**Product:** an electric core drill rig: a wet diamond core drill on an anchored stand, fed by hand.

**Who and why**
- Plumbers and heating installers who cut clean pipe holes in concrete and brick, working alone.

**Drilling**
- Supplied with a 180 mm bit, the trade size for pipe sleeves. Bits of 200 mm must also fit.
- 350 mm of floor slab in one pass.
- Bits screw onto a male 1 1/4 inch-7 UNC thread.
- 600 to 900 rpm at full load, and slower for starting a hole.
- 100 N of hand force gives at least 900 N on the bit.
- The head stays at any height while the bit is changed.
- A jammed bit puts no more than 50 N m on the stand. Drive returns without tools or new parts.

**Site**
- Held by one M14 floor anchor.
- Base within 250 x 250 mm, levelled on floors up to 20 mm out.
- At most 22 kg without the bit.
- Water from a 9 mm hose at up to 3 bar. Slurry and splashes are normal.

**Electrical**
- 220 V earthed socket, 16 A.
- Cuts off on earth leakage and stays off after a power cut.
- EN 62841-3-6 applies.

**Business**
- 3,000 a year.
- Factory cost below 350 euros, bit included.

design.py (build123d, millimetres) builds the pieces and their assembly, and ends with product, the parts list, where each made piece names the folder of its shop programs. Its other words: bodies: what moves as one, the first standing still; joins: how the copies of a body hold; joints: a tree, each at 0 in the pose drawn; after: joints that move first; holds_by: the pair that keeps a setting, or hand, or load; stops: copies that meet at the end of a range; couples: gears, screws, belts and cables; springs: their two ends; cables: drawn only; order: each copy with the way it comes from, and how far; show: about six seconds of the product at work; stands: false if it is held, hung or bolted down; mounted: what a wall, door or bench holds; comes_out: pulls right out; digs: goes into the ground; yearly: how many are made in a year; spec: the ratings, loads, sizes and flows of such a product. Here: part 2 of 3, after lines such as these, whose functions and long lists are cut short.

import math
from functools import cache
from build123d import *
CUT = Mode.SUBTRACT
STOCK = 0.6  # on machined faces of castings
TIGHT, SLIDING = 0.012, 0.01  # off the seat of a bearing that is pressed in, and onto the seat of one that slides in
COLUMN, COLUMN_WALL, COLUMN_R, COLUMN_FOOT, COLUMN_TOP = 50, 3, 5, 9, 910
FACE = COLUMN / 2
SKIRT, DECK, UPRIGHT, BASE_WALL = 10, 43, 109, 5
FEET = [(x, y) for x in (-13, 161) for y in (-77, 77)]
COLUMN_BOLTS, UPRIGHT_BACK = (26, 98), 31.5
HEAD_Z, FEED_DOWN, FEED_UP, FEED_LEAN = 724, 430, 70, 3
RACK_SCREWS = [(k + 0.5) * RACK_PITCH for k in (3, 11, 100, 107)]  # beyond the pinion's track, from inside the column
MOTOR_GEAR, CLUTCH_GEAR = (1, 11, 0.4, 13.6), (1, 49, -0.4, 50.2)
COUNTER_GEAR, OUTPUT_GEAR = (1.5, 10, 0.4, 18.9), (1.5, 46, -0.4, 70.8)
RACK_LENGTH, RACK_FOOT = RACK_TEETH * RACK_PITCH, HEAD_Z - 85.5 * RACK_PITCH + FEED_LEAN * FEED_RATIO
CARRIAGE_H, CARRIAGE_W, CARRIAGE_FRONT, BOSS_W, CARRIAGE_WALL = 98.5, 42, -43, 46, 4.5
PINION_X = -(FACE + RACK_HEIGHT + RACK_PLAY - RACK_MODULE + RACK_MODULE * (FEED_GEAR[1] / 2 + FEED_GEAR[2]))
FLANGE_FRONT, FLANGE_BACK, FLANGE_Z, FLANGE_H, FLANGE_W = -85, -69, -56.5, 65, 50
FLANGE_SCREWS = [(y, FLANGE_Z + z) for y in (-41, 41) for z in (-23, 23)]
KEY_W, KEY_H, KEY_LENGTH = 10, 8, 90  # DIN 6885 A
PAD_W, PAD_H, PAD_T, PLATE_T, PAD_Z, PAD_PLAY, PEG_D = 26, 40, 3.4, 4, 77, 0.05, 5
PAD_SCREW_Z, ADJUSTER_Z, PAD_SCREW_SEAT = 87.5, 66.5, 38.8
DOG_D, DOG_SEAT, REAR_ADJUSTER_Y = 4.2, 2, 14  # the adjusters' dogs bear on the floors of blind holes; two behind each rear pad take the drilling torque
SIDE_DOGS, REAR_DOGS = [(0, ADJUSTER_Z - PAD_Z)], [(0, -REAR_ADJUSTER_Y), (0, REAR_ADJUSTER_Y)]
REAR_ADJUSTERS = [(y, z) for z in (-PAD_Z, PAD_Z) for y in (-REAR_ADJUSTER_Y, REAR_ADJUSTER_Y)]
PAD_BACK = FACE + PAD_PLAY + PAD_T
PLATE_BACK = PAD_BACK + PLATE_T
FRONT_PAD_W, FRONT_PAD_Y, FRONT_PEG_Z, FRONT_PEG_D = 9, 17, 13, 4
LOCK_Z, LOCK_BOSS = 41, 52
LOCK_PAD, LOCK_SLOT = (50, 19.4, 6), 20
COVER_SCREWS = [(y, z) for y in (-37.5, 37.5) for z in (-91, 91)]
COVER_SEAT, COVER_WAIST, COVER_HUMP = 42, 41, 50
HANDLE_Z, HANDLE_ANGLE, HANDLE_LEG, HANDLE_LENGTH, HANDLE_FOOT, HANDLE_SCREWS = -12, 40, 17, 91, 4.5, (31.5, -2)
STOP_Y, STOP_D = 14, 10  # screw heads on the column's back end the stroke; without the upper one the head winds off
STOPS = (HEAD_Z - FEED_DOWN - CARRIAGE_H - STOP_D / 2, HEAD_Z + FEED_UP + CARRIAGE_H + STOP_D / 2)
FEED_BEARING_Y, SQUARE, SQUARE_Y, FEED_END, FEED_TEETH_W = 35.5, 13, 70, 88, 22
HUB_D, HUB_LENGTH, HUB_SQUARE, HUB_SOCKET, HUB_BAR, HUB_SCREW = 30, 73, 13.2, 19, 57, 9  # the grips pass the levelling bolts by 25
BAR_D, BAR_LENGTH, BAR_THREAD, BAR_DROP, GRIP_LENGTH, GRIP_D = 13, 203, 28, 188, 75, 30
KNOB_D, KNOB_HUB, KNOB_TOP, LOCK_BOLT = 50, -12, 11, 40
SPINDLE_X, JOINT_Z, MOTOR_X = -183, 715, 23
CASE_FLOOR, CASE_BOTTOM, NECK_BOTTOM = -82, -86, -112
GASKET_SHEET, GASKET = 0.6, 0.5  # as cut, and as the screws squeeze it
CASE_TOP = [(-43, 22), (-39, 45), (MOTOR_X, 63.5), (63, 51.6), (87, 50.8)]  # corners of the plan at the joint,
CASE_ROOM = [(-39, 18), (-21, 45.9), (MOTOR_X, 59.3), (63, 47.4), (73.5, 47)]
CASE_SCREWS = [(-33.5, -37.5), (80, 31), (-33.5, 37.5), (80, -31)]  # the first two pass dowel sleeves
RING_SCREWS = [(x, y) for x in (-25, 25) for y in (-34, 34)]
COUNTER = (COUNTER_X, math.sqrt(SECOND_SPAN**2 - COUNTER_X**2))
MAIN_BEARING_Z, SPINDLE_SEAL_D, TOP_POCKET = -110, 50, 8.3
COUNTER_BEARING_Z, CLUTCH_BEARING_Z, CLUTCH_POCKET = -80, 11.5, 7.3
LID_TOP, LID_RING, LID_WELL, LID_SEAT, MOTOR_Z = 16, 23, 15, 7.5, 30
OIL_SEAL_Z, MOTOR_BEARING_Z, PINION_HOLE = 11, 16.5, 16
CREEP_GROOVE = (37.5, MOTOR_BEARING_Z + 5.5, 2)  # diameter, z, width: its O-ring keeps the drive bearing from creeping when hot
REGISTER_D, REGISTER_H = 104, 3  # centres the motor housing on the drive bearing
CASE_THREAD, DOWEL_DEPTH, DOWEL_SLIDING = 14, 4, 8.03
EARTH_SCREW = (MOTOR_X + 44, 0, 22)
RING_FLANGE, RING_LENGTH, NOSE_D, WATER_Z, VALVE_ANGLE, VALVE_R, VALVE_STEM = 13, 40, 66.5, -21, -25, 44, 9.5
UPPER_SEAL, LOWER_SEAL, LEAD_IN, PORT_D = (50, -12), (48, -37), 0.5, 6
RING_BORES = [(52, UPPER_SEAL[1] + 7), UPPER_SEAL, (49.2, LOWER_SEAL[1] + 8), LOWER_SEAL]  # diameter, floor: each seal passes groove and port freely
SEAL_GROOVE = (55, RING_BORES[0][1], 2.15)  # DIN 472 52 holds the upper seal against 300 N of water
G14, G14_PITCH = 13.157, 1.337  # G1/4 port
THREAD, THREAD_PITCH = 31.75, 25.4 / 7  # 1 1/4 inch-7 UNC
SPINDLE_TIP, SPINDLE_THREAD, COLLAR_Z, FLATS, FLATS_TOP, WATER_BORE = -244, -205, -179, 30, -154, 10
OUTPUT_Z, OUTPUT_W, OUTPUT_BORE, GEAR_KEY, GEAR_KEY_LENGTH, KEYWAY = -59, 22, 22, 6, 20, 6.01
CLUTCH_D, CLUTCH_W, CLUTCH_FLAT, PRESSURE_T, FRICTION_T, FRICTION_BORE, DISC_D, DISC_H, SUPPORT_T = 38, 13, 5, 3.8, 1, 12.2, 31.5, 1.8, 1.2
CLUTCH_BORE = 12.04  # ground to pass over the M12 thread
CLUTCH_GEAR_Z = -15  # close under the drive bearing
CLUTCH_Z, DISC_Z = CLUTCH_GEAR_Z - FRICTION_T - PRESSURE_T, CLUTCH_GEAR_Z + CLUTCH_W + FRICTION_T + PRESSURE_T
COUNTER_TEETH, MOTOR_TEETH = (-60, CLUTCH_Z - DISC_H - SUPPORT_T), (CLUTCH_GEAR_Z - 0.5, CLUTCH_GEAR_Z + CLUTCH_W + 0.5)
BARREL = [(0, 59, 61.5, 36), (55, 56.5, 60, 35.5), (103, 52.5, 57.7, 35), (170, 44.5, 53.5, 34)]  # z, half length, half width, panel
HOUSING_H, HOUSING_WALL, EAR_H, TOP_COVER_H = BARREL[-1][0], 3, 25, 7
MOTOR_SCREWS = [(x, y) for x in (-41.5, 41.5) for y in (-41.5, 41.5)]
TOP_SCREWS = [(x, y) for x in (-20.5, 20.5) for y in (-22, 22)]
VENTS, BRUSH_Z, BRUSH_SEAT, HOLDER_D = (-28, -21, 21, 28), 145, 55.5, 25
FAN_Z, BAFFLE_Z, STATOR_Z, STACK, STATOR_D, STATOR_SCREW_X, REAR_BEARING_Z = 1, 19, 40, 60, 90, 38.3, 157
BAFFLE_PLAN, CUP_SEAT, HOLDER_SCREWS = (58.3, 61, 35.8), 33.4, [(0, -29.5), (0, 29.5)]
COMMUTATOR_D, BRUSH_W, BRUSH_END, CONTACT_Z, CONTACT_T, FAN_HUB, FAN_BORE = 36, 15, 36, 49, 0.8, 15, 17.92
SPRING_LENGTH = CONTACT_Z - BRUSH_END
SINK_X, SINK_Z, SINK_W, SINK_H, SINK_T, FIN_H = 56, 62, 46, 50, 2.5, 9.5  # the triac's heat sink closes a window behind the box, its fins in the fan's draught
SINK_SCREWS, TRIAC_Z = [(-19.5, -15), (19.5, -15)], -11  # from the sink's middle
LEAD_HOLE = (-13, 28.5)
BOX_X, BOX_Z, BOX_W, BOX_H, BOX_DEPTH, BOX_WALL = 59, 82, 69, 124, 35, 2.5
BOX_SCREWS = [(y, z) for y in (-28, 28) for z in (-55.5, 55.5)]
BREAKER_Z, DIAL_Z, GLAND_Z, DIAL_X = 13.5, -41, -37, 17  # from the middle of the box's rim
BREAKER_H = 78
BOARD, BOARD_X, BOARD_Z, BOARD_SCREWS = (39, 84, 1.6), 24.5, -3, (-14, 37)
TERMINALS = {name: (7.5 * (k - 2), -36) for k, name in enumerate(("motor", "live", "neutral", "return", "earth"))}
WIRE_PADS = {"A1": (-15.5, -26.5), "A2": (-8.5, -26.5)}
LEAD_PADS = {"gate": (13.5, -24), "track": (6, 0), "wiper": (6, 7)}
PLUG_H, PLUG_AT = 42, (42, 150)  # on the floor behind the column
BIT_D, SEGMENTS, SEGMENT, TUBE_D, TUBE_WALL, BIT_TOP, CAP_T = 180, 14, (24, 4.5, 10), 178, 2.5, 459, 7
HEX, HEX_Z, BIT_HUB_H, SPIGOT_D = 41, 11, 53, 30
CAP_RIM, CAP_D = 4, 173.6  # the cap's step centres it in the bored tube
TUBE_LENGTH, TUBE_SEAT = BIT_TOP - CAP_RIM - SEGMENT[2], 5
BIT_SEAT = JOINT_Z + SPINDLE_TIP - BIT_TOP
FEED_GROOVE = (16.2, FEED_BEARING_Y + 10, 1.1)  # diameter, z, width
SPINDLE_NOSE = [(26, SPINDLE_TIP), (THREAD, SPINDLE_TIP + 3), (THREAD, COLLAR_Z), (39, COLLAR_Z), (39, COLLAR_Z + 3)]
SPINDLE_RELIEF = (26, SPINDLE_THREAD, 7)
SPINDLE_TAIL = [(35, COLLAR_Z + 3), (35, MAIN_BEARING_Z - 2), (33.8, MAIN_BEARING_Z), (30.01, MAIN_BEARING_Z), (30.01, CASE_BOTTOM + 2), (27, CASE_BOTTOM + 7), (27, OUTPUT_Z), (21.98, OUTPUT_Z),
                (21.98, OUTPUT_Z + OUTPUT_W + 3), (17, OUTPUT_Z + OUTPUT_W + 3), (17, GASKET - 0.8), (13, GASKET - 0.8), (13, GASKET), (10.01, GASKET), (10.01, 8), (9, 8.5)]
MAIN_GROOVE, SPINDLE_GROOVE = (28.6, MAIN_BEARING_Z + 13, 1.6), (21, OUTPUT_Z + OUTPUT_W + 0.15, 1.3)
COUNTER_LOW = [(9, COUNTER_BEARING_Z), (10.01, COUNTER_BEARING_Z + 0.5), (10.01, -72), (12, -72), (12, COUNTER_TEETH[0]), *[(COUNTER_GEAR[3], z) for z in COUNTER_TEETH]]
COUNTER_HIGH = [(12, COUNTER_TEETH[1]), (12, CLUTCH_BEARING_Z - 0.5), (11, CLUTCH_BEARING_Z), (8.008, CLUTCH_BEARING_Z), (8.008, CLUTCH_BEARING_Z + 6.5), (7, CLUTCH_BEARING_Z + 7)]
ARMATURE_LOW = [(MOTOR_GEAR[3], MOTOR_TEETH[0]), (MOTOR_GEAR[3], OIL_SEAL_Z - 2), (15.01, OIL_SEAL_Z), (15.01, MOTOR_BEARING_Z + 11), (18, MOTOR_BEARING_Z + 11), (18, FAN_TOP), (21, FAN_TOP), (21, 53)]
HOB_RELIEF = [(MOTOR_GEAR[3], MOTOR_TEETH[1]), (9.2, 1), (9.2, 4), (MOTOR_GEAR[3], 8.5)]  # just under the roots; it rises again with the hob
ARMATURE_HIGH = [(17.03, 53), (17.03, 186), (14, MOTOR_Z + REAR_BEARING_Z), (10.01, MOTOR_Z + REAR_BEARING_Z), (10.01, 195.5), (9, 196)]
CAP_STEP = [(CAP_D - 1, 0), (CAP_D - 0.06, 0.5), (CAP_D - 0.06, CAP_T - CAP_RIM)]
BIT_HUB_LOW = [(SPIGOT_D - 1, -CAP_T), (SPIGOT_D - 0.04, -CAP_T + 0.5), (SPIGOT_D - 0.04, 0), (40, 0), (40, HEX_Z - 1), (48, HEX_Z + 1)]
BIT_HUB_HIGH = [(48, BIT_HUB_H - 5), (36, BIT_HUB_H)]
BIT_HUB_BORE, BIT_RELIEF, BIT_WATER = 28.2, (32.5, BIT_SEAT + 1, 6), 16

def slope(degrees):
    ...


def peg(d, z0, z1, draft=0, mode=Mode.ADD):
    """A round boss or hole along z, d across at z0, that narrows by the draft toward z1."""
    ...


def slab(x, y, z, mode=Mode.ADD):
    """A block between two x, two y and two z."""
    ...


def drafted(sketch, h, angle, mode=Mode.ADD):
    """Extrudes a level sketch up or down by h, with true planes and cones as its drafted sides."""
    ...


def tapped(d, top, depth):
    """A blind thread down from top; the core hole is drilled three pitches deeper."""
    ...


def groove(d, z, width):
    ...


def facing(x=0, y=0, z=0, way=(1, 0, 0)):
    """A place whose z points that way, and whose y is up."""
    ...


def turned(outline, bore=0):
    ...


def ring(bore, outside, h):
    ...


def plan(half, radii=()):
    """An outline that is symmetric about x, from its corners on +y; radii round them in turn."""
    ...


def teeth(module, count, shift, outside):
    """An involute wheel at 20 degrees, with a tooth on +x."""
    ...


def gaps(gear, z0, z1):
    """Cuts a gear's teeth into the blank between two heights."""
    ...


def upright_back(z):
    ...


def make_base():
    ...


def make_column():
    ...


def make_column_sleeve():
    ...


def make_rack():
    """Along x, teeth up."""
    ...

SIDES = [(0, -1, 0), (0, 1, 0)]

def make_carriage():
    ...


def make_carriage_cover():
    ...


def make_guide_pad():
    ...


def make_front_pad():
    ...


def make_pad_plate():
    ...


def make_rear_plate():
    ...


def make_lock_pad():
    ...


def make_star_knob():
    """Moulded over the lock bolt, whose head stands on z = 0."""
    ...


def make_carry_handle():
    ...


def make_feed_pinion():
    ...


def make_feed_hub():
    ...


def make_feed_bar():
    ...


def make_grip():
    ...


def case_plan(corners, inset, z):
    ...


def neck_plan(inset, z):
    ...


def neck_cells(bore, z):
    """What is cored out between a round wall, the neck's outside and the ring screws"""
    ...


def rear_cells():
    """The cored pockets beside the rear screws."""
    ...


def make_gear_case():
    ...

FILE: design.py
@cache
def lid_casting():
    foot, ceiling = GASKET - STOCK, LID_WELL - 3.5
    with BuildPart() as p:
        drafted(case_plan(CASE_TOP, 0, foot), LID_TOP - foot, 1.5)
        fillet(p.edges().group_by(Axis.Z)[-1], 1.5)
        with BuildSketch(Plane.XY.offset(foot), mode=Mode.PRIVATE) as s:  # cored for the clutch, round the spindle's boss
            add(case_plan(CASE_ROOM, 0, 0))
            add(rear_cells())
            for at, r in (((0, 0), 17), (CASE_SCREWS[0], 6.8), (CASE_SCREWS[2], 6.8)):
                with Locations(at):
                    Circle(r, mode=CUT)
            with PolarLocations(45, 3, 105, 210, endpoint=True):  # ribs
                Rectangle(65, 3, mode=CUT)
        drafted(s.sketch, ceiling - foot, 3, CUT)
        with Locations((MOTOR_X, 0)):
            peg(117, LID_TOP - 2, LID_RING, 2)
            peg(110, LID_RING, LID_WELL, 4, CUT)
        with BuildSketch(Plane((MOTOR_X, 0, LID_RING))):  # the ring rises to each lug
            with PolarLocations(0, 4, 45):
                SlotArc(Edge.make_circle(56.6, start_angle=-12, end_angle=12), 3)
        extrude(amount=MOTOR_Z + STOCK - LID_RING, taper=3)
        with BuildSketch(Plane((MOTOR_X, 0, LID_WELL))):  # four tongues form the motor's register
            with PolarLocations(REGISTER_D / 2 - 1.5, 4, 45):
                RectangleRounded(5, 11, 1)
        extrude(amount=MOTOR_Z + REGISTER_H - LID_WELL, taper=1.5)
        with BuildSketch(Plane((MOTOR_X, 0, LID_WELL))):
            with PolarLocations(REGISTER_D / 2 + 1.5, 4, 45):
                Rectangle(6, 10.6)
        extrude(amount=MOTOR_Z + STOCK - LID_WELL, taper=1.5)
        with Locations((MOTOR_X, 0)):
            with Locations(*MOTOR_SCREWS):  # the motor stands on these, and its air leaves between them
                peg(14, LID_WELL - 2, MOTOR_Z + STOCK, 1.5)
                peg(4.9, MOTOR_Z + STOCK, LID_WELL, 1, CUT)
            peg(44, LID_WELL, MOTOR_BEARING_Z + 11, 2)
            peg(30, ceiling, OIL_SEAL_Z - 3, 3)
        with Locations(COUNTER):
            peg(29, LID_WELL, CLUTCH_BEARING_Z + CLUTCH_POCKET + 3.7, 3)
            peg(21.2, ceiling, CLUTCH_BEARING_Z + CLUTCH_POCKET - STOCK, 2, CUT)
            peg(16, ceiling, CLUTCH_BEARING_Z + CLUTCH_POCKET + 1, 3, CUT)
        with Locations((MOTOR_X, 0)):
            peg(34.3, MOTOR_BEARING_Z + 11, MOTOR_BEARING_Z + STOCK, 2, CUT)
            peg(29, MOTOR_BEARING_Z + 1, MOTOR_BEARING_Z - 1, 5, CUT)
            peg(23.2, MOTOR_BEARING_Z, OIL_SEAL_Z + STOCK, 2, CUT)
            peg(PINION_HOLE - 1, foot, OIL_SEAL_Z + 1, 2, CUT)
        with Locations(EARTH_SCREW[:2]):  # a blind boss keeps the grease in
            peg(9, LID_WELL, EARTH_SCREW[2], 3)
            peg(8.5, LID_WELL - 3, EARTH_SCREW[2] - 12.7, 3)
            peg(3, EARTH_SCREW[2], EARTH_SCREW[2] - 9, 1.5, CUT)
        with BuildSketch(Plane.XY.offset(LID_RING)):  # splash water drains here
            with Locations((MOTOR_X, 59)):
                Rectangle(9, 14)
        extrude(amount=LID_WELL - LID_RING, taper=3, mode=CUT)
        peg(25.2, foot, GASKET + TOP_POCKET - STOCK, 2, CUT)
        peg(18, GASKET, ceiling, 2, CUT)
        with Locations(*CASE_SCREWS):
            peg(6.2, LID_SEAT + 1, foot, 1.5, CUT)
            peg(10, LID_RING, LID_SEAT + STOCK, 1.5, CUT)
    return p.part


def make_middle_cover():
    with BuildPart() as p:
        add(lid_casting())
        slab((-60, 110), (-70, 70), (-5, GASKET), CUT)
        peg(26 + SLIDING, GASKET, GASKET + TOP_POCKET, mode=CUT)
        with Locations(COUNTER):
            peg(22 + SLIDING, CLUTCH_BEARING_Z, CLUTCH_BEARING_Z + CLUTCH_POCKET, mode=CUT)
        with Locations((MOTOR_X, 0)):
            peg(35 + SLIDING, MOTOR_BEARING_Z, MOTOR_BEARING_Z + 11, mode=CUT)
            peg(CREEP_GROOVE[0], CREEP_GROOVE[1], sum(CREEP_GROOVE[1:]), mode=CUT)
            peg(24, OIL_SEAL_Z, MOTOR_BEARING_Z, mode=CUT)
            peg(PINION_HOLE, 0, OIL_SEAL_Z, mode=CUT)
            add(ring(REGISTER_D, 140, 5).moved(Pos(0, 0, MOTOR_Z)), mode=CUT)
            with Locations(*MOTOR_SCREWS):
                tapped(6, MOTOR_Z, 12)
        with Locations(*CASE_SCREWS):
            peg(6.6, 0, LID_TOP, mode=CUT)
            peg(10.6, LID_SEAT, LID_RING, mode=CUT)
        with Locations(*CASE_SCREWS[:2]):
            peg(DOWEL_SLIDING, 0, GASKET + DOWEL_DEPTH, mode=CUT)
        with Locations(EARTH_SCREW):
            tapped(4, 0, 8)
    return p.part


def port_pin():
    return Rot(0, 0, VALVE_ANGLE) * facing(z=WATER_Z) * turned([(10.6, VALVE_R - 13), (11.4, VALVE_R), (11.4, 100)])


@cache
def ring_casting():
    with BuildPart() as p:
        drafted(neck_plan(0.45, STOCK), -RING_FLANGE - STOCK, 1.5)
        peg(NOSE_D, -RING_FLANGE, -RING_LENGTH, 1.5)
        fillet(p.edges().group_by(Axis.Z)[0], 2.5)
        peg(56.5, 0, 2 + STOCK, 3)
        with BuildPart():  # valve boss
            with BuildSketch(Plane.YZ.rotated((0, 0, VALVE_ANGLE))) as s:
                Polygon((-10.5, -RING_FLANGE + 1), (-9.5, WATER_Z - 9.5), (9.5, WATER_Z - 9.5), (10.5, -RING_FLANGE + 1), align=None)
                fillet(s.vertices().group_by(Axis.Y)[0], 9)
            extrude(amount=VALVE_R + 1)
            peg(2 * VALVE_R, -RING_FLANGE + 1, -RING_LENGTH, 1.5, Mode.INTERSECT)
        with PolarLocations(NOSE_D / 2, 2, 115, 130, endpoint=True):  # ribs down the nose
            peg(4, -RING_FLANGE, 3 - RING_LENGTH, 1.5)
        drafted(neck_cells(59.5, STOCK), 3.5 - RING_FLANGE - STOCK, 2, CUT)
        for (d, floor), top in zip(RING_BORES, (2, *[z for _, z in RING_BORES])):
            peg(d - 0.4, top + STOCK, floor + STOCK, 1.2, CUT)
        peg(38, LOWER_SEAL[1] + 1, -RING_LENGTH, 3, CUT)
        with Locations(*RING_SCREWS):
            peg(6.2, STOCK, -RING_FLANGE, 1.5, CUT)
        add(port_pin(), mode=CUT)
    return p.part


def make_water_ring():
    with BuildPart() as p:
        add(ring_casting())
        add(ring(54.95, 120, 5), mode=CUT)
        peg(60, 2, 5, mode=CUT)
        for d, floor in RING_BORES:
            peg(d, 2, floor, mode=CUT)
        for (d, _), (_, mouth) in zip(RING_BORES[1::2], RING_BORES[::2]):  # lead-ins for the seals
            peg(d + 2 * LEAD_IN, mouth, mouth - 2, 30, CUT)
        peg(SEAL_GROOVE[0], SEAL_GROOVE[1], sum(SEAL_GROOVE[1:]), mode=CUT)
        with Locations(*RING_SCREWS):
            peg(6.6, 0, -RING_FLANGE, mode=CUT)
            peg(10.5, 5 - RING_FLANGE, -RING_FLANGE, mode=CUT)
        with Locations(Rot(0, 0, VALVE_ANGLE) * facing(z=WATER_Z)):
            peg(G14, VALVE_R - 12, VALVE_R + 1, mode=CUT)
            peg(11.8, VALVE_R - 14.5, VALVE_R, mode=CUT)
            peg(PORT_D, 0, VALVE_R, mode=CUT)
        with Locations(facing(z=-3, way=(0, 1, 0))):  # weep hole
            peg(3, 0, 50, mode=CUT)
    return p.part


def make_spindle():
    with BuildPart() as p:
        add(turned(SPINDLE_NOSE + SPINDLE_TAIL))
        groove(*SPINDLE_RELIEF)
        groove(*MAIN_GROOVE)  # DIN 471 30
        groove(*SPINDLE_GROOVE)  # DIN 471 22
        with PolarLocations(FLATS / 2, 2):
            slab((0, 10), (-20, 20), (COLLAR_Z + 3, FLATS_TOP), CUT)
        peg(WATER_BORE, SPINDLE_TIP, NECK_BOTTOM + WATER_Z + 4, mode=CUT)
        with Locations(facing(z=NECK_BOTTOM + WATER_Z)):
            peg(PORT_D, 0, 20, mode=CUT)
            peg(8, 17.5, 16, 45, CUT)  # countersunk, to spare the seal's lip
        with Locations(facing(OUTPUT_BORE / 2 - 3.5, 0, OUTPUT_Z + OUTPUT_W / 2)):
            add(make_gear_key(), mode=CUT)
    return p.part


def make_gear_key():
    with BuildPart() as p:
        with BuildSketch():
            SlotOverall(GEAR_KEY_LENGTH, GEAR_KEY, rotation=90)
        extrude(amount=GEAR_KEY)
    return p.part


def make_mount_key():
    with BuildPart() as p:
        with BuildSketch():
            SlotOverall(KEY_LENGTH, KEY_W)
        extrude(amount=KEY_H / 2, both=True)
    return p.part


def wheel(gear, width, bore):
    with BuildPart() as p:
        extrude(teeth(*gear), width)
        peg(bore, 0, width, mode=CUT)
    return p.part


def make_output_gear():
    with BuildPart() as p:
        add(wheel(OUTPUT_GEAR, OUTPUT_W, OUTPUT_BORE))
        slab((0, OUTPUT_BORE / 2 + 2.8), (-KEYWAY / 2, KEYWAY / 2), (0, OUTPUT_W), CUT)
    return p.part


def make_clutch_gear():
    return wheel(CLUTCH_GEAR, CLUTCH_W, CLUTCH_BORE)


def make_countershaft():
    with BuildPart() as p:
        add(turned(COUNTER_LOW + COUNTER_HIGH))
        gaps(COUNTER_GEAR, *COUNTER_TEETH)
        slab((CLUTCH_FLAT, 10), (-10, 10), (COUNTER_TEETH[1], CLUTCH_BEARING_Z), CUT)
    return p.part


def make_pressure_plate():
    with BuildPart() as p:
        with BuildSketch():
            Circle(CLUTCH_D / 2)
            with BuildSketch(mode=CUT):
                Circle(6.1)
                with Locations((CLUTCH_FLAT + 0.1, 0)):
                    Rectangle(5, 20, align=(Align.MIN, Align.CENTER), mode=CUT)
        extrude(amount=PRESSURE_T)
    return p.part


def make_friction_disc():
    return ring(FRICTION_BORE, CLUTCH_D, FRICTION_T)


def make_armature_shaft():
    with BuildPart() as p:
        add(turned(ARMATURE_LOW[:1] + HOB_RELIEF + ARMATURE_LOW[1:] + ARMATURE_HIGH))
        gaps(MOTOR_GEAR, MOTOR_TEETH[0], HOB_RELIEF[1][1])
    return p.part


# ---------------------------------------------------------------- Motor
def barrel_plan(z, length, width, panel, inset=0):
    with BuildSketch(Plane.XY.offset(z)) as s:
        with BuildLine():
            x, y, flat = panel - 0.6 * inset, width - 12 - 0.8 * inset, 17.5 - 0.3 * inset
            for k in (1, -1):
                Polyline((k * x, k * y), (k * flat, k * (width - inset)), (-k * flat, k * (width - inset)), (-k * x, k * y))
                ThreePointArc((-k * x, k * y), (k * (inset - length), 0), (-k * x, -k * y))
        make_face()
    return s.sketch


@cache
def barrel(inset=0):
    with BuildPart() as p:
        loft([barrel_plan(*row, inset) for row in BARREL])
    return p.part


@cache
def side_openings():
    """Brush bore and air inlets, on -y."""
    with BuildPart() as p:
        with Locations(facing(z=BRUSH_Z, way=SIDES[0])):
            peg(HOLDER_D, 22, BRUSH_SEAT + 1)
            peg(28.6, BRUSH_SEAT + 8, BRUSH_SEAT, 2)
        with BuildSketch(Plane.XZ.offset(62)):
            with Locations(*[(x, BRUSH_Z + 8) for x in VENTS]):
                RectangleRounded(3.6, 16, 1)
        extrude(amount=-21, taper=1)
    return p.part


def roof_inlets(grow):
    """Air inlets under the closed parts of the top cover"""
    with BuildSketch(Plane.XY.offset(HOUSING_H)) as s:
        with Locations((0, 40), (0, -40)):
            SlotOverall(36 + 2 * grow, 12 + 2 * grow)
        with Locations((26.5, 0), (-26.5, 0)):
            SlotOverall(26 + 2 * grow, 9 + 2 * grow, rotation=90)
    return s.sketch

def housing_moulding():
    roof = HOUSING_H - HOUSING_WALL
    with BuildPart() as p:
        add(barrel())
        with BuildPart(mode=CUT):  # recesses for the rating labels
            with BuildSketch(Plane.XZ):
                with Locations((0, 76)):
                    RectangleRounded(30, 78, 3)
            extrude(amount=70, both=True)
            add(barrel(0.5), mode=CUT)
        with BuildPart():  # seat of the switch box
            with BuildSketch(Plane.YZ.offset(30)):
                add(plan([(-BOX_H / 2 - 0.5, BOX_W / 2 + 0.5), (BOX_H / 2 + 0.5, BOX_W / 2 - 0.8)], (3, 3)).moved(Pos(0, BOX_Z) * Rot(0, 0, 90)))
            extrude(amount=BOX_X - 30, taper=1)
            with BuildSketch(Plane.YZ.offset(BOX_X)) as s:
                with Locations((0, BOX_Z)):
                    Rectangle(BOX_W - 7, BOX_H - 6)
                    with Locations(*BOX_SCREWS):
                        Rectangle(7, 7, mode=CUT)
                    with Locations((18, 0)):
                        Rectangle(2, BOX_H, mode=CUT)
                fillet(s.vertices(), 1)
            extrude(amount=-25, taper=1, mode=CUT)
        with Locations(*[facing(z=BRUSH_Z, way=way) for way in SIDES]):
            peg(35.6, 48, BRUSH_SEAT + 4, 2)
        with Locations(*MOTOR_SCREWS):
            peg(15, 0, EAR_H, 1)
        with BuildSketch(facing(45, 0, SINK_Z)):  # frame and bosses for the heat sink
            Rectangle(36.5, SINK_H + 6)
        extrude(amount=SINK_X - 45, taper=1)
        with Locations(*[facing(0, y, SINK_Z + z) for y, z in SINK_SCREWS]):
            peg(7.4, 45, SINK_X, 1)
        drafted(roof_inlets(1.6), 1.5, 3)  # dams keep drips out of the inlets
        with BuildPart(mode=CUT):  # the room inside, less what stands in it
            add(barrel(HOUSING_WALL))
            slab((-70, 70), (-70, 70), (roof, HOUSING_H + 1), CUT)
            with Locations(*MOTOR_SCREWS):
                peg(21, roof, 0, 0.7, CUT)
            peg(41, roof, REAR_BEARING_Z, 2, CUT)
            peg(CUP_SEAT, REAR_BEARING_Z, roof)
            with Locations(*HOLDER_SCREWS):
                peg(9, roof, BRUSH_Z + 5, 1.5, CUT)
            with Locations(*TOP_SCREWS):
                peg(8, roof, roof - 12, 1.5, CUT)
            with BuildSketch(Plane.XY.offset(roof)):  # webs that carry the brush holders
                with Locations((0, 29), (0, -29)):
                    Rectangle(33, 3.4)
            extrude(amount=BRUSH_Z - 16 - roof, taper=0.7, mode=CUT)
            with BuildSketch(Plane.XY.offset(roof)):  # the stator is screwed against these
                with PolarLocations(STATOR_SCREW_X + 10, 2):
                    SlotCenterToCenter(20, 11)
                with PolarLocations(52, 4, 45):
                    Rectangle(20, 3.4)
            extrude(amount=STATOR_Z + STACK - roof, taper=0.6, mode=CUT)
            with PolarLocations(STATOR_D / 2 + 5, 4, 45):  # ribs that centre it; only their flanks have draft
                add(Solid.make_loft([Wire.make_rect(10, w).moved(Pos(0, 0, STATOR_Z + z)) for z, w in ((5, 1.2), (STACK, 2.4))]), mode=CUT)
        with PolarLocations(0, 2):  # cores out the stator's bosses against the wall
            add(Solid.make_loft([Wire.make_rect(length, w).moved(Pos(x, 0, z)) for x, z, length, w in ((46.7, 99, 7, 5.6), (44.6, 142, 2.2, 4.2))]), mode=CUT)
        for x, y in MOTOR_SCREWS:  # flutes for the long screws
            with BuildSketch(Plane.XY.offset(HOUSING_H)):
                with Locations((x * 1.17, y * 1.17)):
                    SlotCenterToCenter(0.34 * math.hypot(x, y), 15.6, rotation=45 * x / y)
            extrude(amount=EAR_H - HOUSING_H, taper=0.6, mode=CUT)
        with Locations(*MOTOR_SCREWS):
            peg(7.2, EAR_H, 0, 0.7, CUT)
        with Locations(*TOP_SCREWS):
            peg(3, HOUSING_H, HOUSING_H - 12, 0.5, CUT)
        with PolarLocations(STATOR_SCREW_X, 2):
            peg(4.2, STATOR_Z + STACK, STATOR_Z + STACK + 24, 0.5, CUT)
            with Locations((1.2, 0)):
                peg(6.8, HOUSING_H, STATOR_Z + STACK + 26.5, 0.6, CUT)
        with Locations(*HOLDER_SCREWS):
            peg(3, HOUSING_H, HOUSING_H - 11, 0.6, CUT)
        drafted(roof_inlets(0).moved(Pos(0, 0, 1.5)), -1.5 - HOUSING_WALL, 3, CUT)
        peg(REGISTER_D, 0, REGISTER_H + 0.5, mode=CUT)
        with PolarLocations(0, 2):
            add(side_openings(), mode=CUT)
        add(seat_holes(), mode=CUT)
    return p.part


def make_motor_housing():
    with BuildPart() as p:
        add(housing_moulding())
        with Locations(*HOLDER_SCREWS):
            peg(4, HOUSING_H, BRUSH_Z, mode=CUT)
    return p.part


def seat_holes():
    """For the box's screws, the leads and the heat sink"""
    with BuildPart() as p:
        with Locations(*[facing(0, y, BOX_Z + z) for y, z in BOX_SCREWS]):
            peg(3, BOX_X, BOX_X - 18, 0.5)
        with Locations(facing(0, *LEAD_HOLE)):
            peg(9, BOX_X, 46, 1)
        with BuildSketch(facing(SINK_X, 0, SINK_Z)):
            Rectangle(31, SINK_H + 0.6)
        extrude(amount=-FIN_H - 0.5, taper=0.6)
        with BuildSketch(facing(BOX_X, 0, SINK_Z)):
            Rectangle(SINK_W + 0.8, SINK_H + 0.8)
        extrude(amount=SINK_X - BOX_X, taper=1.5)
        with Locations(*[facing(0, y, SINK_Z + z) for y, z in SINK_SCREWS]):
            peg(2.4, SINK_X, 47, 0.5)
    return p.part


def sink_profile():
    with BuildSketch(Plane.XZ) as s:
        Rectangle(SINK_W, SINK_T, align=(Align.CENTER, Align.MIN))
        Rectangle(6, FIN_H, align=(Align.CENTER, Align.MAX))  # spine for the triac's screw
        with Locations((-10.2, 0), (10.2, 0)), GridLocations(4, 1, 3, 1):
            Rectangle(1.6, FIN_H, align=(Align.CENTER, Align.MAX))
    return s.sketch


def make_heat_sink():
    """Extruded along y; the fins point to -z."""
    with BuildPart() as p:
        extrude(sink_profile(), SINK_H / 2, both=True)
        with Locations(*SINK_SCREWS):
            peg(3.2, 0, SINK_T, mode=CUT)
        with Locations((0, TRIAC_Z)):
            peg(3, -FIN_H, SINK_T, mode=CUT)
    return p.part


def cover_drains():
    """Drips leave, and more air enters, under the top cover's rim"""
    with BuildPart() as p:
        with BuildSketch():
            with Locations((42, 0), (0, 52)):
                Rectangle(28, 28)
        extrude(amount=3, taper=5)
    return p.part


def make_top_cover():
    _, *top = BARREL[-1]
    with BuildPart() as p:
        loft([barrel_plan(z, *top, inset) for z, inset in ((0, -0.3), (TOP_COVER_H - 1, 0.2), (TOP_COVER_H, 1.3))], ruled=True)
        drafted(barrel_plan(0, *top, 2.3), TOP_COVER_H - 2.5, 4, CUT)
        add(cover_drains(), mode=CUT)
        with Locations(*TOP_SCREWS):
            peg(8, TOP_COVER_H - 2, 0, 2)
            peg(4.1, 0, TOP_COVER_H, 1, CUT)
        with BuildSketch(Plane.XY.offset(TOP_COVER_H - 2.5)):  # air slots, over the closed middle of the housing's roof
            with GridLocations(6, 1, 5, 1):
                SlotOverall(46, 3.2, rotation=90)
        extrude(amount=2.5, taper=3, mode=CUT)
    return p.part


def fan_blank():
    with BuildPart() as p:
        peg(88, 0, 2.5, 2)
        peg(25, 0, FAN_HUB, 1.5)
        with BuildSketch(Plane.XY.offset(2.5)):
            with PolarLocations(32, 13):
                Rectangle(22, 2)
        extrude(amount=8.5, taper=1)
        peg(FAN_BORE - 0.5, FAN_HUB, 0, 1, CUT)
    return p.part


def make_fan():
    with BuildPart() as p:
        add(fan_blank())
        peg(FAN_BORE, 0, FAN_HUB, mode=CUT)
    return p.part


def make_baffle():
    with BuildPart() as p:
        extrude(barrel_plan(0, *BAFFLE_PLAN, HOUSING_WALL + 0.7), 2.5, dir=(0, 0, 1))  # fills the housing, so that the air can't turn back
        with Locations(*MOTOR_SCREWS):
            peg(18.6, 0, 2.5, mode=CUT)
        slab((48, 60), (-8, 8), (0, 2.5), CUT)  # the earth lead passes here,
        with BuildSketch():  # behind a wall that keeps it out of the fan
            SlotArc(CenterArc((0, 0), 46.5, -25, 50, mode=Mode.PRIVATE), 2.2)
        extrude(amount=1 - BAFFLE_Z, taper=0.7)
        peg(65, 0, -5, 3)
        with PolarLocations(STATOR_SCREW_X, 2):
            peg(10, 0, STATOR_Z - BAFFLE_Z, 1)
            peg(5.9, 0, STATOR_Z - BAFFLE_Z, 1, CUT)
        peg(60, -5, 2.5, 3, CUT)
    return p.part


def make_switch_box():
    """Open toward -z; its x is the product's y, and its y is up."""
    back = BOX_DEPTH - BOX_WALL
    with BuildPart() as p:
        with BuildSketch():
            RectangleRounded(BOX_W, BOX_H, 3)
        extrude(amount=BOX_DEPTH, taper=1)
        fillet(p.edges().group_by(Axis.Z)[-1], 1.5)
        with BuildPart(mode=CUT):
            with BuildSketch():
                RectangleRounded(BOX_W - 2 * BOX_WALL, BOX_H - 2 * BOX_WALL, 1.5)
            extrude(amount=back, taper=1)
            with BuildSketch(Plane.XY.offset(back)):  # screw bosses, and the ribs that the breaker lies between
                with Locations(*[(y * 1.1, z * 1.05) for y, z in BOX_SCREWS]):
                    RectangleRounded(17.6, 17.6, 5.5)
                with GridLocations(59.2, 1, 2, 1), Locations((0, BREAKER_Z - 32)):
                    Rectangle(14.8, 2.6)
            extrude(amount=-back, taper=0.7, mode=CUT)
            with BuildSketch(Plane.XY.offset(back)):
                with GridLocations(BOARD[0] + 3.2, 1, 2, 1), Locations((0, BREAKER_Z)):
                    Rectangle(2.2, 52)
            extrude(amount=18.1 - back, taper=1, mode=CUT)
            with Locations(*[(0, BOARD_Z + z) for z in BOARD_SCREWS]):
                peg(7, back, BOARD_X, 2, CUT)
        with Locations(*[(0, BOARD_Z + z) for z in BOARD_SCREWS]):
            peg(2.4, BOARD_X, back + 0.8, 0.6, CUT)
        with Locations(*BOX_SCREWS):
            peg(8, BOX_DEPTH, 4, 0.7, CUT)
            peg(4, 4, 0, 1, CUT)
        add([breaker_window(), box_holes()], mode=CUT)
    return p.part


def breaker_window():
    with BuildPart() as p:
        with BuildSketch():
            with Locations((-BOX_W / 2, BREAKER_Z)):
                Rectangle(12, 46)
        extrude(amount=18.1, taper=1)
    return p.part


def box_holes():
    with BuildPart() as p:
        for y, side, d in ((DIAL_Z, -1, 7.4), (GLAND_Z, 1, 16.4)):
            with Locations(Pos(0, y, DIAL_X) * Rot(0, 90 * side, 0)):
                peg(d, BOX_W / 2 - 4, BOX_W / 2 + 40)
    return p.part


def make_speed_knob():
    with BuildPart() as p:
        peg(20.5, 0, 14, 3)
        chamfer(p.edges().group_by(Axis.Z)[-1], 1)
        peg(15.5, 0, 11.5, 3, CUT)
        peg(10, 12, 3.5, 1)
        peg(6.08, 3.5, 11.5, 0.55, CUT)
        slab((-0.5, 0.5), (3, 8), (13.5, 14), CUT)  # pointer
    return p.part


def make_regulator_board():
    with BuildPart() as p:
        with BuildSketch():
            Rectangle(*BOARD[:2])
            with Locations(*[(0, y) for y in BOARD_SCREWS]):
                Circle(1.6, mode=CUT)
            for pads, r in ((TERMINALS, 0.7), (WIRE_PADS, 1.05), (LEAD_PADS, 0.8)):
                with Locations(*pads.values()):
                    Circle(r, mode=CUT)
        extrude(amount=BOARD[2])
    return p.part


def make_brush_spring():
    return ring(5.8, 7, SPRING_LENGTH)


# ---------------------------------------------------------------- Bit
def make_bit_tube():
    with BuildPart() as p:
        add(ring(TUBE_D - 2 * TUBE_WALL, TUBE_D, TUBE_LENGTH))
        peg(CAP_D, TUBE_LENGTH - TUBE_SEAT, TUBE_LENGTH, mode=CUT)
    return p.part


def make_bit_cap():
    return turned(CAP_STEP + [(TUBE_D, CAP_T - CAP_RIM), (TUBE_D, CAP_T)], SPIGOT_D)


def make_bit_hub():
    with BuildPart() as p:
        with BuildSketch(Plane.XY.offset(-CAP_T)):
            RegularPolygon(HEX / 2, 6, major_radius=False)
        extrude(amount=CAP_T + BIT_HUB_H)
        add(turned(BIT_HUB_LOW + BIT_HUB_HIGH, BIT_WATER), mode=Mode.INTERSECT)
        peg(BIT_HUB_BORE, BIT_SEAT, BIT_HUB_H, mode=CUT)
        peg(BIT_RELIEF[0], BIT_RELIEF[1], sum(BIT_RELIEF[1:]), mode=CUT)
        peg(THREAD, BIT_RELIEF[1], BIT_HUB_H, mode=CUT)
    return p.part


# ---------------------------------------------------------------- Bought parts
ACROSS_FLATS, NUT_H = {6: 10, 7: 10, 10: 16, 12: 18, 16: 19}, {6: 5.2, 7: 2, 10: 8.4, 12: 6, 16: 4}


def hexagon(across, h):
    with BuildPart() as p:
        with BuildSketch():
            RegularPolygon(across / 2, 6, major_radius=False)
        extrude(amount=h)
        add(turned([(across, 0), (across * 1.2, across * 0.08), (across * 1.2, h - across * 0.08), (across, h)]), mode=Mode.INTERSECT)
    return p.part


def screw(d, length, head, socket=0):
    """head: its turned outline from the bearing face up."""
    with BuildPart() as p:
        add(turned([(d - 1.2, -length), (d, 0.6 - length), (d, 0), *head]))
        if socket:
            with BuildSketch(Plane.XY.offset(head[-1][1] if head else 0)):
                RegularPolygon(socket / 2, 6, major_radius=False)
            extrude(amount=-0.5 * d, mode=CUT)
    return p.part


def cap_screw(d, length):
    head = {5: 8.5, 6: 10, 8: 13}[d]
    return screw(d, length, [(head, 0), (head, 0.9 * d), (0.9 * head, d)], {5: 4, 6: 5, 8: 6}[d])


def dog_screw(length):
    with BuildPart() as p:
        add(screw(6, length - 3, [], 3))
        peg(4, 3 - length, -length)
    return p.part


def pan_screw(d, length, head, h):
    with BuildPart() as p:
        add(screw(d, length, [(head, 0), (head, 0.5 * h), (0.62 * head, h)]))
        with PolarLocations(0, 2, 0, 180):
            slab((-0.25 * head, 0.25 * head), (-0.4, 0.4), (0.4 * h, h), CUT)
    return p.part


def tapping_screw(d, length):
    with BuildPart() as p:
        add(pan_screw(d, length, 1.9 * d, 0.83 * d))
        add(turned([(0.2 * d, -length), (d, 0.8 * d - length), (3 * d, 0.8 * d - length), (3 * d, d)]), mode=Mode.INTERSECT)
    return p.part


def hex_bolt(d, length):
    with BuildPart() as p:
        add([screw(d, length, []), hexagon(ACROSS_FLATS[d], 0.64 * d)])
    return p.part


def nut(d):
    with BuildPart() as p:
        add(hexagon(ACROSS_FLATS[d], NUT_H[d]))
        peg(d, 0, 20, mode=CUT)
    return p.part


def bearing(bore, outside, width):
    split = bore + 0.32 * (outside - bore)
    return ring(bore, split, width), ring(split + 0.5, outside, width)


def slit_ring(bore, outside, t):
    with BuildPart() as p:
        add(ring(bore, outside, t))
        slab((0, outside), (-1, 1), (0, t), CUT)
    return p.part


def make_segment():
    """About the bit's axis, on +x."""
    length, width, h = SEGMENT
    with BuildPart() as p:
        with BuildSketch():
            Circle(BIT_D / 2)
            Circle(BIT_D / 2 - width, mode=CUT)
            Rectangle(BIT_D, length, align=(Align.MIN, Align.CENTER), mode=Mode.INTERSECT)
        extrude(amount=h)
    return p.part


def make_disc_spring():
    with BuildPart() as p:
        with BuildSketch(Plane.XZ):
            Polygon((6.1, DISC_H - 1.5), (DISC_D / 2, 0), (DISC_D / 2, 1.5), (6.1, DISC_H), align=None)
        revolve(axis=Axis.Z)
    return p.part


def make_stator():
    with BuildPart() as p:
        peg(STATOR_D, 0, STACK)
        peg(55.2, 0, STACK, mode=CUT)
        with Locations((0, 0, -15), (0, 0, STACK)):  # ends of the field coils
            add(ring(58, 66, 15))
        with PolarLocations(STATOR_SCREW_X, 2):
            peg(5.3, 0, STACK, mode=CUT)
    return p.part


def make_armature():
    z, half = STATOR_Z, BRUSH_W / 2 + 1.5
    return turned([(40, 23), (48, 28), (48, z), (54, z), (54, z + STACK), (48, z + STACK), (48, 118), (30, 126), (30, BRUSH_Z - half), (COMMUTATOR_D, BRUSH_Z - half), (COMMUTATOR_D, BRUSH_Z + half)], 17)


def make_brush_holder():
    with BuildPart() as p:
        peg(HOLDER_D + 0.08, 20.5, BRUSH_SEAT)
        slab((-4.05, 4.05), (-BRUSH_W / 2 - 0.05, BRUSH_W / 2 + 0.05), (20, BRUSH_SEAT), CUT)
        peg(22, CONTACT_Z, BRUSH_SEAT, mode=CUT)
    return p.part


def make_brush():
    with BuildPart() as p:
        slab((-4, 4), (-BRUSH_W / 2, BRUSH_W / 2), (15, BRUSH_END))
        peg(5.4, BRUSH_END, BRUSH_END + 2)  # seats the spring
        Cylinder(COMMUTATOR_D / 2, 30, rotation=(90, 0, 0), mode=CUT)
    return p.part


def make_brush_contact():
    """Ends the brush's pigtail; the cap screws it onto the holder's sleeve."""
    return turned([(5.4, -1.5), (5.4, 0), (20.5, 0), (20.5, CONTACT_T)])


def make_brush_cap():
    with BuildPart() as p:
        add(turned([(22, -6), (22, 0), (27, 0), (27, 3), (25, 4)]))
        peg(14, 3.4, 4, mode=CUT)
        slab((-6, 6), (-1, 1), (1.5, 4), CUT)
    return p.part


def make_breaker():
    """One module of DIN 43880, in the switch box's frame."""
    with BuildPart() as p:
        slab((-22, 22), (-BREAKER_H / 2, BREAKER_H / 2), (0, 18))
        slab((7.5, 8.5), (BREAKER_H / 2 - 10, BREAKER_H / 2), (7, 11), CUT)  # upper terminal, as it grips its lug
        slab((-42, -22), (-22.5, 22.5), (0, 18))
        slab((-42, -33), (-18, -3), (4.5, 13.5), CUT)
    return p.part


def make_breaker_lug():
    """Its blade points to -y, and the lead leaves along z."""
    with BuildPart() as p:
        slab((-0.5, 0.5), (-10, 3), (-2, 2))
        with Locations((0, 3)):
            peg(4.6, -2.5, 10)
    return p.part


def make_breaker_toggle():
    with BuildPart() as p:
        peg(9, -4.5, 4.5)
        slab((-13, 0), (-2, 2), (-4.5, 4.5))
        slab((-14, -10), (-2.5, 2.5), (-8, 8))
    return p.part


def make_potentiometer():
    with BuildPart() as p:
        add(turned([(16, -9), (16, 0), (7, 0), (7, 7)]))
        peg(6, -3, 7, mode=CUT)
    return p.part


def make_triac():
    """Insulated TOP3 case, about its screw hole; the legs are clipped short."""
    with BuildPart() as p:
        slab((-4.5, 16), (-7.7, 7.7), (0, 1.5))
        slab((4.5, 16), (-7.7, 7.7), (0, 4.5))
        with GridLocations(1, 5.45, 1, 3):
            slab((16, 20), (-0.6, 0.6), (2.8, 3.4))
        peg(4.1, 0, 1.5, mode=CUT)
    return p.part


def make_earth_lug():
    with BuildPart() as p:
        add(ring(4.3, 8, 0.8))
        slab((-1.8, 1.8), (3, 6), (0, 0.8))
        slab((-1.8, 1.8), (6, 12), (0, 3))
    return p.part


def make_safety_plug():
    """Along z from its cord's entry; CEE 7/7 pins."""
    with BuildPart() as p:
        with BuildSketch():
            RectangleRounded(48, PLUG_H, 8)
        extrude(amount=95)
        peg(37, 95, 113)
        with GridLocations(19, 1, 2, 1):
            peg(4.8, 113, 132)
    return p.part


def make_gland():
    with BuildPart() as p:
        add([hexagon(19, 3.5), turned([(16, -8), (16, 0), (15.2, 0), (15.2, 5.5), (21.2, 5.5), (21.2, 19), (15.2, 25)])])
        peg(9, -8, 25, mode=CUT)
    return p.part


def make_valve():
    """Along z from the shoulder of its G1/4 thread; the stem is on +y, and the hexagon stands clear of the ring's flange."""
    with BuildPart() as p:
        add([turned([(G14, -9), (G14, 0), (14, 0), (14, 19), (8, 19), (8, 21), (9, 21), (9, 31), (8, 33)]), hexagon(14.5, 4).moved(Pos(0, 0, 14))])
        with Locations(Pos(0, 0, VALVE_STEM) * Rot(-90, 0, 0)):
            peg(8, 0, 13)
            peg(9, -4.5, 4.5, mode=CUT)
            peg(4, 0, 13, mode=CUT)
        peg(5.5, -9, 33, mode=CUT)
    return p.part


def make_valve_lever():
    """Plug, stem and lever, along z; the lever points along the hose tail."""
    with BuildPart() as p:
        add([turned([(9, -4.5), (9, 4.5), (4, 4.5), (4, 13), (7, 13), (7, 15), (4, 15), (4, 19.5)]), hexagon(7, 3).moved(Pos(0, 0, 15))])
        with Locations(facing()):
            peg(5.5, -5, 5, mode=CUT)
        with BuildSketch(Plane.XZ):
            Polygon((0, 13.5), (6, 13.5), (13, 18), (13, 19.5), (6, 15), (0, 15), align=None)
            SlotCenterPoint((25, 20.4), (37, 22), 5)  # sleeve
        extrude(amount=4, both=True)
    return p.part


def mesh_angle(driver, wheel_gear, line, angle):
    """How a wheel stands to a driver at that angle; line runs from the driver to the wheel."""
    return line + 180 + (180 - (angle - line) * driver[1]) / wheel_gear[1]


HEAD, DRIVE = Pos(0, 0, HEAD_Z), Pos(SPINDLE_X, 0, JOINT_Z)
MOTOR = DRIVE * Pos(MOTOR_X, 0, MOTOR_Z)
BOX = MOTOR * facing(BOX_X, 0, BOX_Z)
RING = DRIVE * Pos(0, 0, NECK_BOTTOM)
VALVE = RING * Rot(0, 0, VALVE_ANGLE) * facing(VALVE_R, 0, WATER_Z)
LEVER = RING * Rot(0, 0, VALVE_ANGLE) * Pos(VALVE_R + VALVE_STEM, 0, WATER_Z)
LOCK = HEAD * facing(0, -FACE - LOCK_PAD[2] - LOCK_BOLT, LOCK_Z, SIDES[0])
FEED = HEAD * facing(PINION_X, way=SIDES[1]) * Rot(0, 0, 180 - FEED_LEAN)
HUB = FEED * Pos(0, 0, SQUARE_Y)
BAR = HUB * Pos(0, BAR_DROP - BAR_LENGTH / 2, HUB_BAR) * Rot(90, 0, 0)
DIAL = BOX * Pos(DIAL_X * slope(1) - BOX_W / 2, DIAL_Z, DIAL_X) * Rot(0, -89, 0)
GLAND = BOX * Pos(BOX_W / 2 - DIAL_X * slope(1), GLAND_Z, DIAL_X) * Rot(0, 89, 0)

REGULATOR = BOX * Pos(0, BOARD_Z, BOARD_X) * Rot(0, 180, 0)
SINK = MOTOR * facing(SINK_X, 0, SINK_Z)
TRIAC = SINK * Pos(0, TRIAC_Z, SINK_T) * Rot(0, 0, -90)
BREAKER_LUG = BOX * Pos(8, BREAKER_Z + BREAKER_H / 2, 9)
TOGGLE = BOX * Pos(-37.5, BREAKER_Z - 10.5, 9)
OUTPUT_PITCH = 360 / OUTPUT_GEAR[1]
SPINDLE = DRIVE * Rot(0, 0, mesh_angle(COUNTER_GEAR, OUTPUT_GEAR, math.degrees(math.atan2(-COUNTER[1], -COUNTER[0])), 0) % OUTPUT_PITCH + OUTPUT_PITCH)
PLUG = facing(*PLUG_AT, PLUG_H / 2, SIDES[1])
BRUSHES = [MOTOR * facing(z=BRUSH_Z, way=way) for way in SIDES]

if __name__ == "__main__":
    up = lambda z: Pos(0, 0, z)
    flip = Rot(180, 0, 0)
    counter = DRIVE * Pos(*COUNTER)
    clutch = Rot(0, 0, mesh_angle(MOTOR_GEAR, CLUTCH_GEAR, math.degrees(math.atan2(COUNTER[1], COUNTER[0] - MOTOR_X)), 0))
    rotor, bit, cover = DRIVE * Pos(MOTOR_X, 0), Pos(SPINDLE_X, 0), HEAD * facing()
    pads = [HEAD * facing(z=s * PAD_Z, way=way) * Rot(0, 0, 90 - 90 * s) for way in SIDES for s in (-1, 1)]
    rear_pads = [cover * Pos(0, s * PAD_Z) * Rot(0, 0, 90) for s in (-1, 1)]
    adjusters = [(at * Pos(*SIDE_DOGS[0]), CARRIAGE_W) for at in pads] + [(cover * Pos(*at), COVER_HUMP) for at in REAR_ADJUSTERS]
    nut_seats = [facing(upright_back(z) + 0.07, 0, z) for z in COLUMN_BOLTS]
    b608, b6000, b6003, b6006, b6200, b6202 = (bearing(*s) for s in ((8, 22, 7), (10, 26, 8), (17, 35, 10), (30, 55, 13), (10, 30, 9), (15, 35, 11)))
    copies = lambda piece, places: [place * piece for place in places]
    assembly = Compound(children=[
        Location() * make_base(),  # Base-1
        *copies(hex_bolt(10, 80), [Pos(x, y, 80) for x, y in FEET]),  # Levelling bolt
        *copies(nut(10), [Pos(x, y, DECK) for x, y in FEET]),  # Levelling nut
        Location() * make_column(),  # Column-1
        *copies(make_column_sleeve(), [facing(FACE - COLUMN_WALL, 0, z, (-1, 0, 0)) for z in COLUMN_BOLTS]),  # Column sleeve
        *copies(ring(10.5, 20, 2), [facing(-FACE, 0, z, (-1, 0, 0)) for z in COLUMN_BOLTS] + nut_seats),  # Column washer
        *copies(nut(10), [at * up(2) for at in nut_seats]),  # Column nut
        *copies(hex_bolt(10, 70), [facing(-FACE - 2, 0, z, (-1, 0, 0)) for z in COLUMN_BOLTS]),  # Column bolt
        Pos(-FACE, 0, RACK_FOOT) * Rot(0, -90, 0) * make_rack(),  # Rack-1
        *copies(cap_screw(6, 10), [facing(COLUMN_WALL - FACE, 0, RACK_FOOT + z) for z in RACK_SCREWS]),  # Rack screw
        *copies(cap_screw(6, 8), [facing(FACE, STOP_Y, z) for z in STOPS]),  # Stop screw
        HEAD * make_carriage(),  # Carriage-1
        cover * make_carriage_cover(),  # Carriage cover-1
        *copies(cap_screw(5, 30), [cover * Pos(y, z, COVER_SEAT) for y, z in COVER_SCREWS]),  # Cover screw
        *copies(make_guide_pad(), [at * up(PAD_BACK) for at in pads + rear_pads]),  # Guide pad
        *copies(make_pad_plate(), [at * up(PAD_BACK) for at in pads]),  # Pad plate
        *copies(make_rear_plate(), [at * up(PAD_BACK) for at in rear_pads]),  # Rear plate
        *copies(screw(5, 10, [(8.5, 0), (8.5, 3), (7.5, 3.5)], 3), [at * Pos(0, PAD_SCREW_Z - PAD_Z, PAD_SCREW_SEAT) for at in pads]),  # Pad screw
        *copies(dog_screw(20), [at * up(PLATE_BACK - DOG_SEAT + 20) for at, _ in adjusters[:4]]),  # Side adjuster
        *copies(dog_screw(25), [at * up(PLATE_BACK - DOG_SEAT + 25) for at, _ in adjusters[4:]]),  # Rear adjuster
        *copies(nut(6), [at * up(z) for at, z in adjusters]),  # Adjuster nut
        *copies(make_front_pad(), [HEAD * facing(-PAD_BACK, y, z, (-1, 0, 0)) for y in (-FRONT_PAD_Y, FRONT_PAD_Y) for z in (-PAD_Z, PAD_Z)]),  # Front pad
        HEAD * facing(-0.4, -FACE, LOCK_Z - (LOCK_SLOT - LOCK_PAD[1]) / 2, SIDES[0]) * make_lock_pad(),  # Lock pad-1
        LOCK * hex_bolt(10, LOCK_BOLT),  # Lock bolt-1
        LOCK * make_star_knob(),  # Star knob-1
        HEAD * Pos(COVER_WAIST, 0, HANDLE_Z) * Rot(0, -HANDLE_ANGLE, 0) * make_carry_handle(),  # Carry handle-1
        *copies(cap_screw(6, 16), [cover * Pos(s * HANDLE_SCREWS[0], HANDLE_SCREWS[1], COVER_WAIST - CARRIAGE_WALL) * flip for s in (-1, 1)]),  # Handle screw
        *copies(nut(6) + up(NUT_H[6]) * turned([(9.4, 0), (8, 1.8)], 6), [cover * Pos(s * HANDLE_SCREWS[0], HANDLE_SCREWS[1], COVER_WAIST + HANDLE_FOOT) * Rot(0, 0, 30) for s in (-1, 1)]),  # Handle nut
        FEED * make_feed_pinion(),  # Feed pinion-1
        *copies(b6003[0], [FEED * end * up(FEED_BEARING_Y) for end in (flip, up(0))]),  # Feed bearing inner
        *copies(b6003[1], [FEED * end * up(FEED_BEARING_Y) for end in (flip, up(0))]),  # Feed bearing outer
        *copies(slit_ring(16.2, 21, 1), [FEED * end * up(FEED_GROOVE[1]) for end in (flip, up(0))]),  # Feed circlip
        HUB * make_feed_hub(),  # Feed hub-1
        HUB * facing(SQUARE / 2 + 12, 0, HUB_SCREW) * screw(6, 12, [(12, 0), (12, 10), (24, 10), (24, 15)]),  # Thumb screw-1
        BAR * make_feed_bar(),  # Feed bar-1
        HUB * up(HUB_BAR + BAR_D / 2 + 10) * screw(8, 10, [], 4),  # Bar screw-1
        *copies(make_grip(), [BAR * end * up(BAR_LENGTH / 2) for end in (flip, up(0))]),  # Grip
        DRIVE * make_gear_case(),  # Gear case-1
        HEAD * facing(FLANGE_FRONT, 0, FLANGE_Z) * make_mount_key(),  # Mount key-1
        *copies(cap_screw(8, 30), [HEAD * facing(FLANGE_BACK, y, z) for y, z in FLANGE_SCREWS]),  # Mount screw
        RING * make_water_ring(),  # Water ring-1
        RING * up(UPPER_SEAL[1]) * ring(34.2, UPPER_SEAL[0] + 0.3, 7),  # Upper water seal-1
        RING * up(SEAL_GROOVE[1]) * Rot(0, 0, 90) * slit_ring(46, SEAL_GROOVE[0], 2),  # Seal circlip-1
        RING * up(LOWER_SEAL[1]) * ring(34.2, LOWER_SEAL[0] + 0.3, 7),  # Lower water seal-1
        *copies(cap_screw(6, 20), [RING * Pos(x, y, 5 - RING_FLANGE) * flip for x, y in RING_SCREWS]),  # Ring screw
        VALVE * make_valve(),  # Valve-1
        LEVER * make_valve_lever(),  # Valve lever-1
        SPINDLE * make_spindle(),  # Spindle-1
        DRIVE * up(MAIN_BEARING_Z) * b6006[0],  # Main bearing inner-1
        DRIVE * up(MAIN_BEARING_Z) * b6006[1],  # Main bearing outer-1
        DRIVE * up(MAIN_GROOVE[1]) * slit_ring(MAIN_GROOVE[0], 36, 1.5),  # Main circlip-1
        DRIVE * up(CASE_BOTTOM - 7) * ring(29.3, SPINDLE_SEAL_D + 0.3, 7),  # Spindle seal-1
        SPINDLE * facing(OUTPUT_BORE / 2 - 3.5, 0, OUTPUT_Z + OUTPUT_W / 2) * make_gear_key(),  # Gear key-1
        SPINDLE * up(OUTPUT_Z) * make_output_gear(),  # Output gear-1
        DRIVE * up(SPINDLE_GROOVE[1]) * slit_ring(21, 27, 1.2),  # Gear circlip-1
        DRIVE * up(GASKET) * b6000[0],  # Top bearing inner-1
        DRIVE * up(GASKET) * b6000[1],  # Top bearing outer-1
        counter * make_countershaft(),  # Countershaft-1
        counter * up(COUNTER_BEARING_Z) * b6000[0],  # Counter bearing inner-1
        counter * up(COUNTER_BEARING_Z) * b6000[1],  # Counter bearing outer-1
        counter * up(CLUTCH_BEARING_Z) * b608[0],  # Clutch bearing inner-1
        counter * up(CLUTCH_BEARING_Z) * b608[1],  # Clutch bearing outer-1
        counter * up(COUNTER_TEETH[1]) * ring(12.1, 18, SUPPORT_T),  # Support ring-1
        *copies(make_pressure_plate(), [counter * up(z) for z in (CLUTCH_Z, DISC_Z - PRESSURE_T)]),  # Pressure plate
        *copies(make_friction_disc(), [counter * up(z) for z in (CLUTCH_GEAR_Z - FRICTION_T, CLUTCH_GEAR_Z + CLUTCH_W)]),  # Friction disc
        counter * up(CLUTCH_GEAR_Z) * clutch * make_clutch_gear(),  # Clutch gear-1
        *copies(make_disc_spring(), [counter * up(CLUTCH_Z) * flip, counter * up(DISC_Z)]),  # Disc spring
        counter * up(DISC_Z + DISC_H) * nut(12),  # Clutch nut-1
        *copies(ring(6.4, 8.01, 2 * DOWEL_DEPTH), [DRIVE * Pos(x, y, -DOWEL_DEPTH) for x, y in CASE_SCREWS[:2]]),  # Dowel sleeve
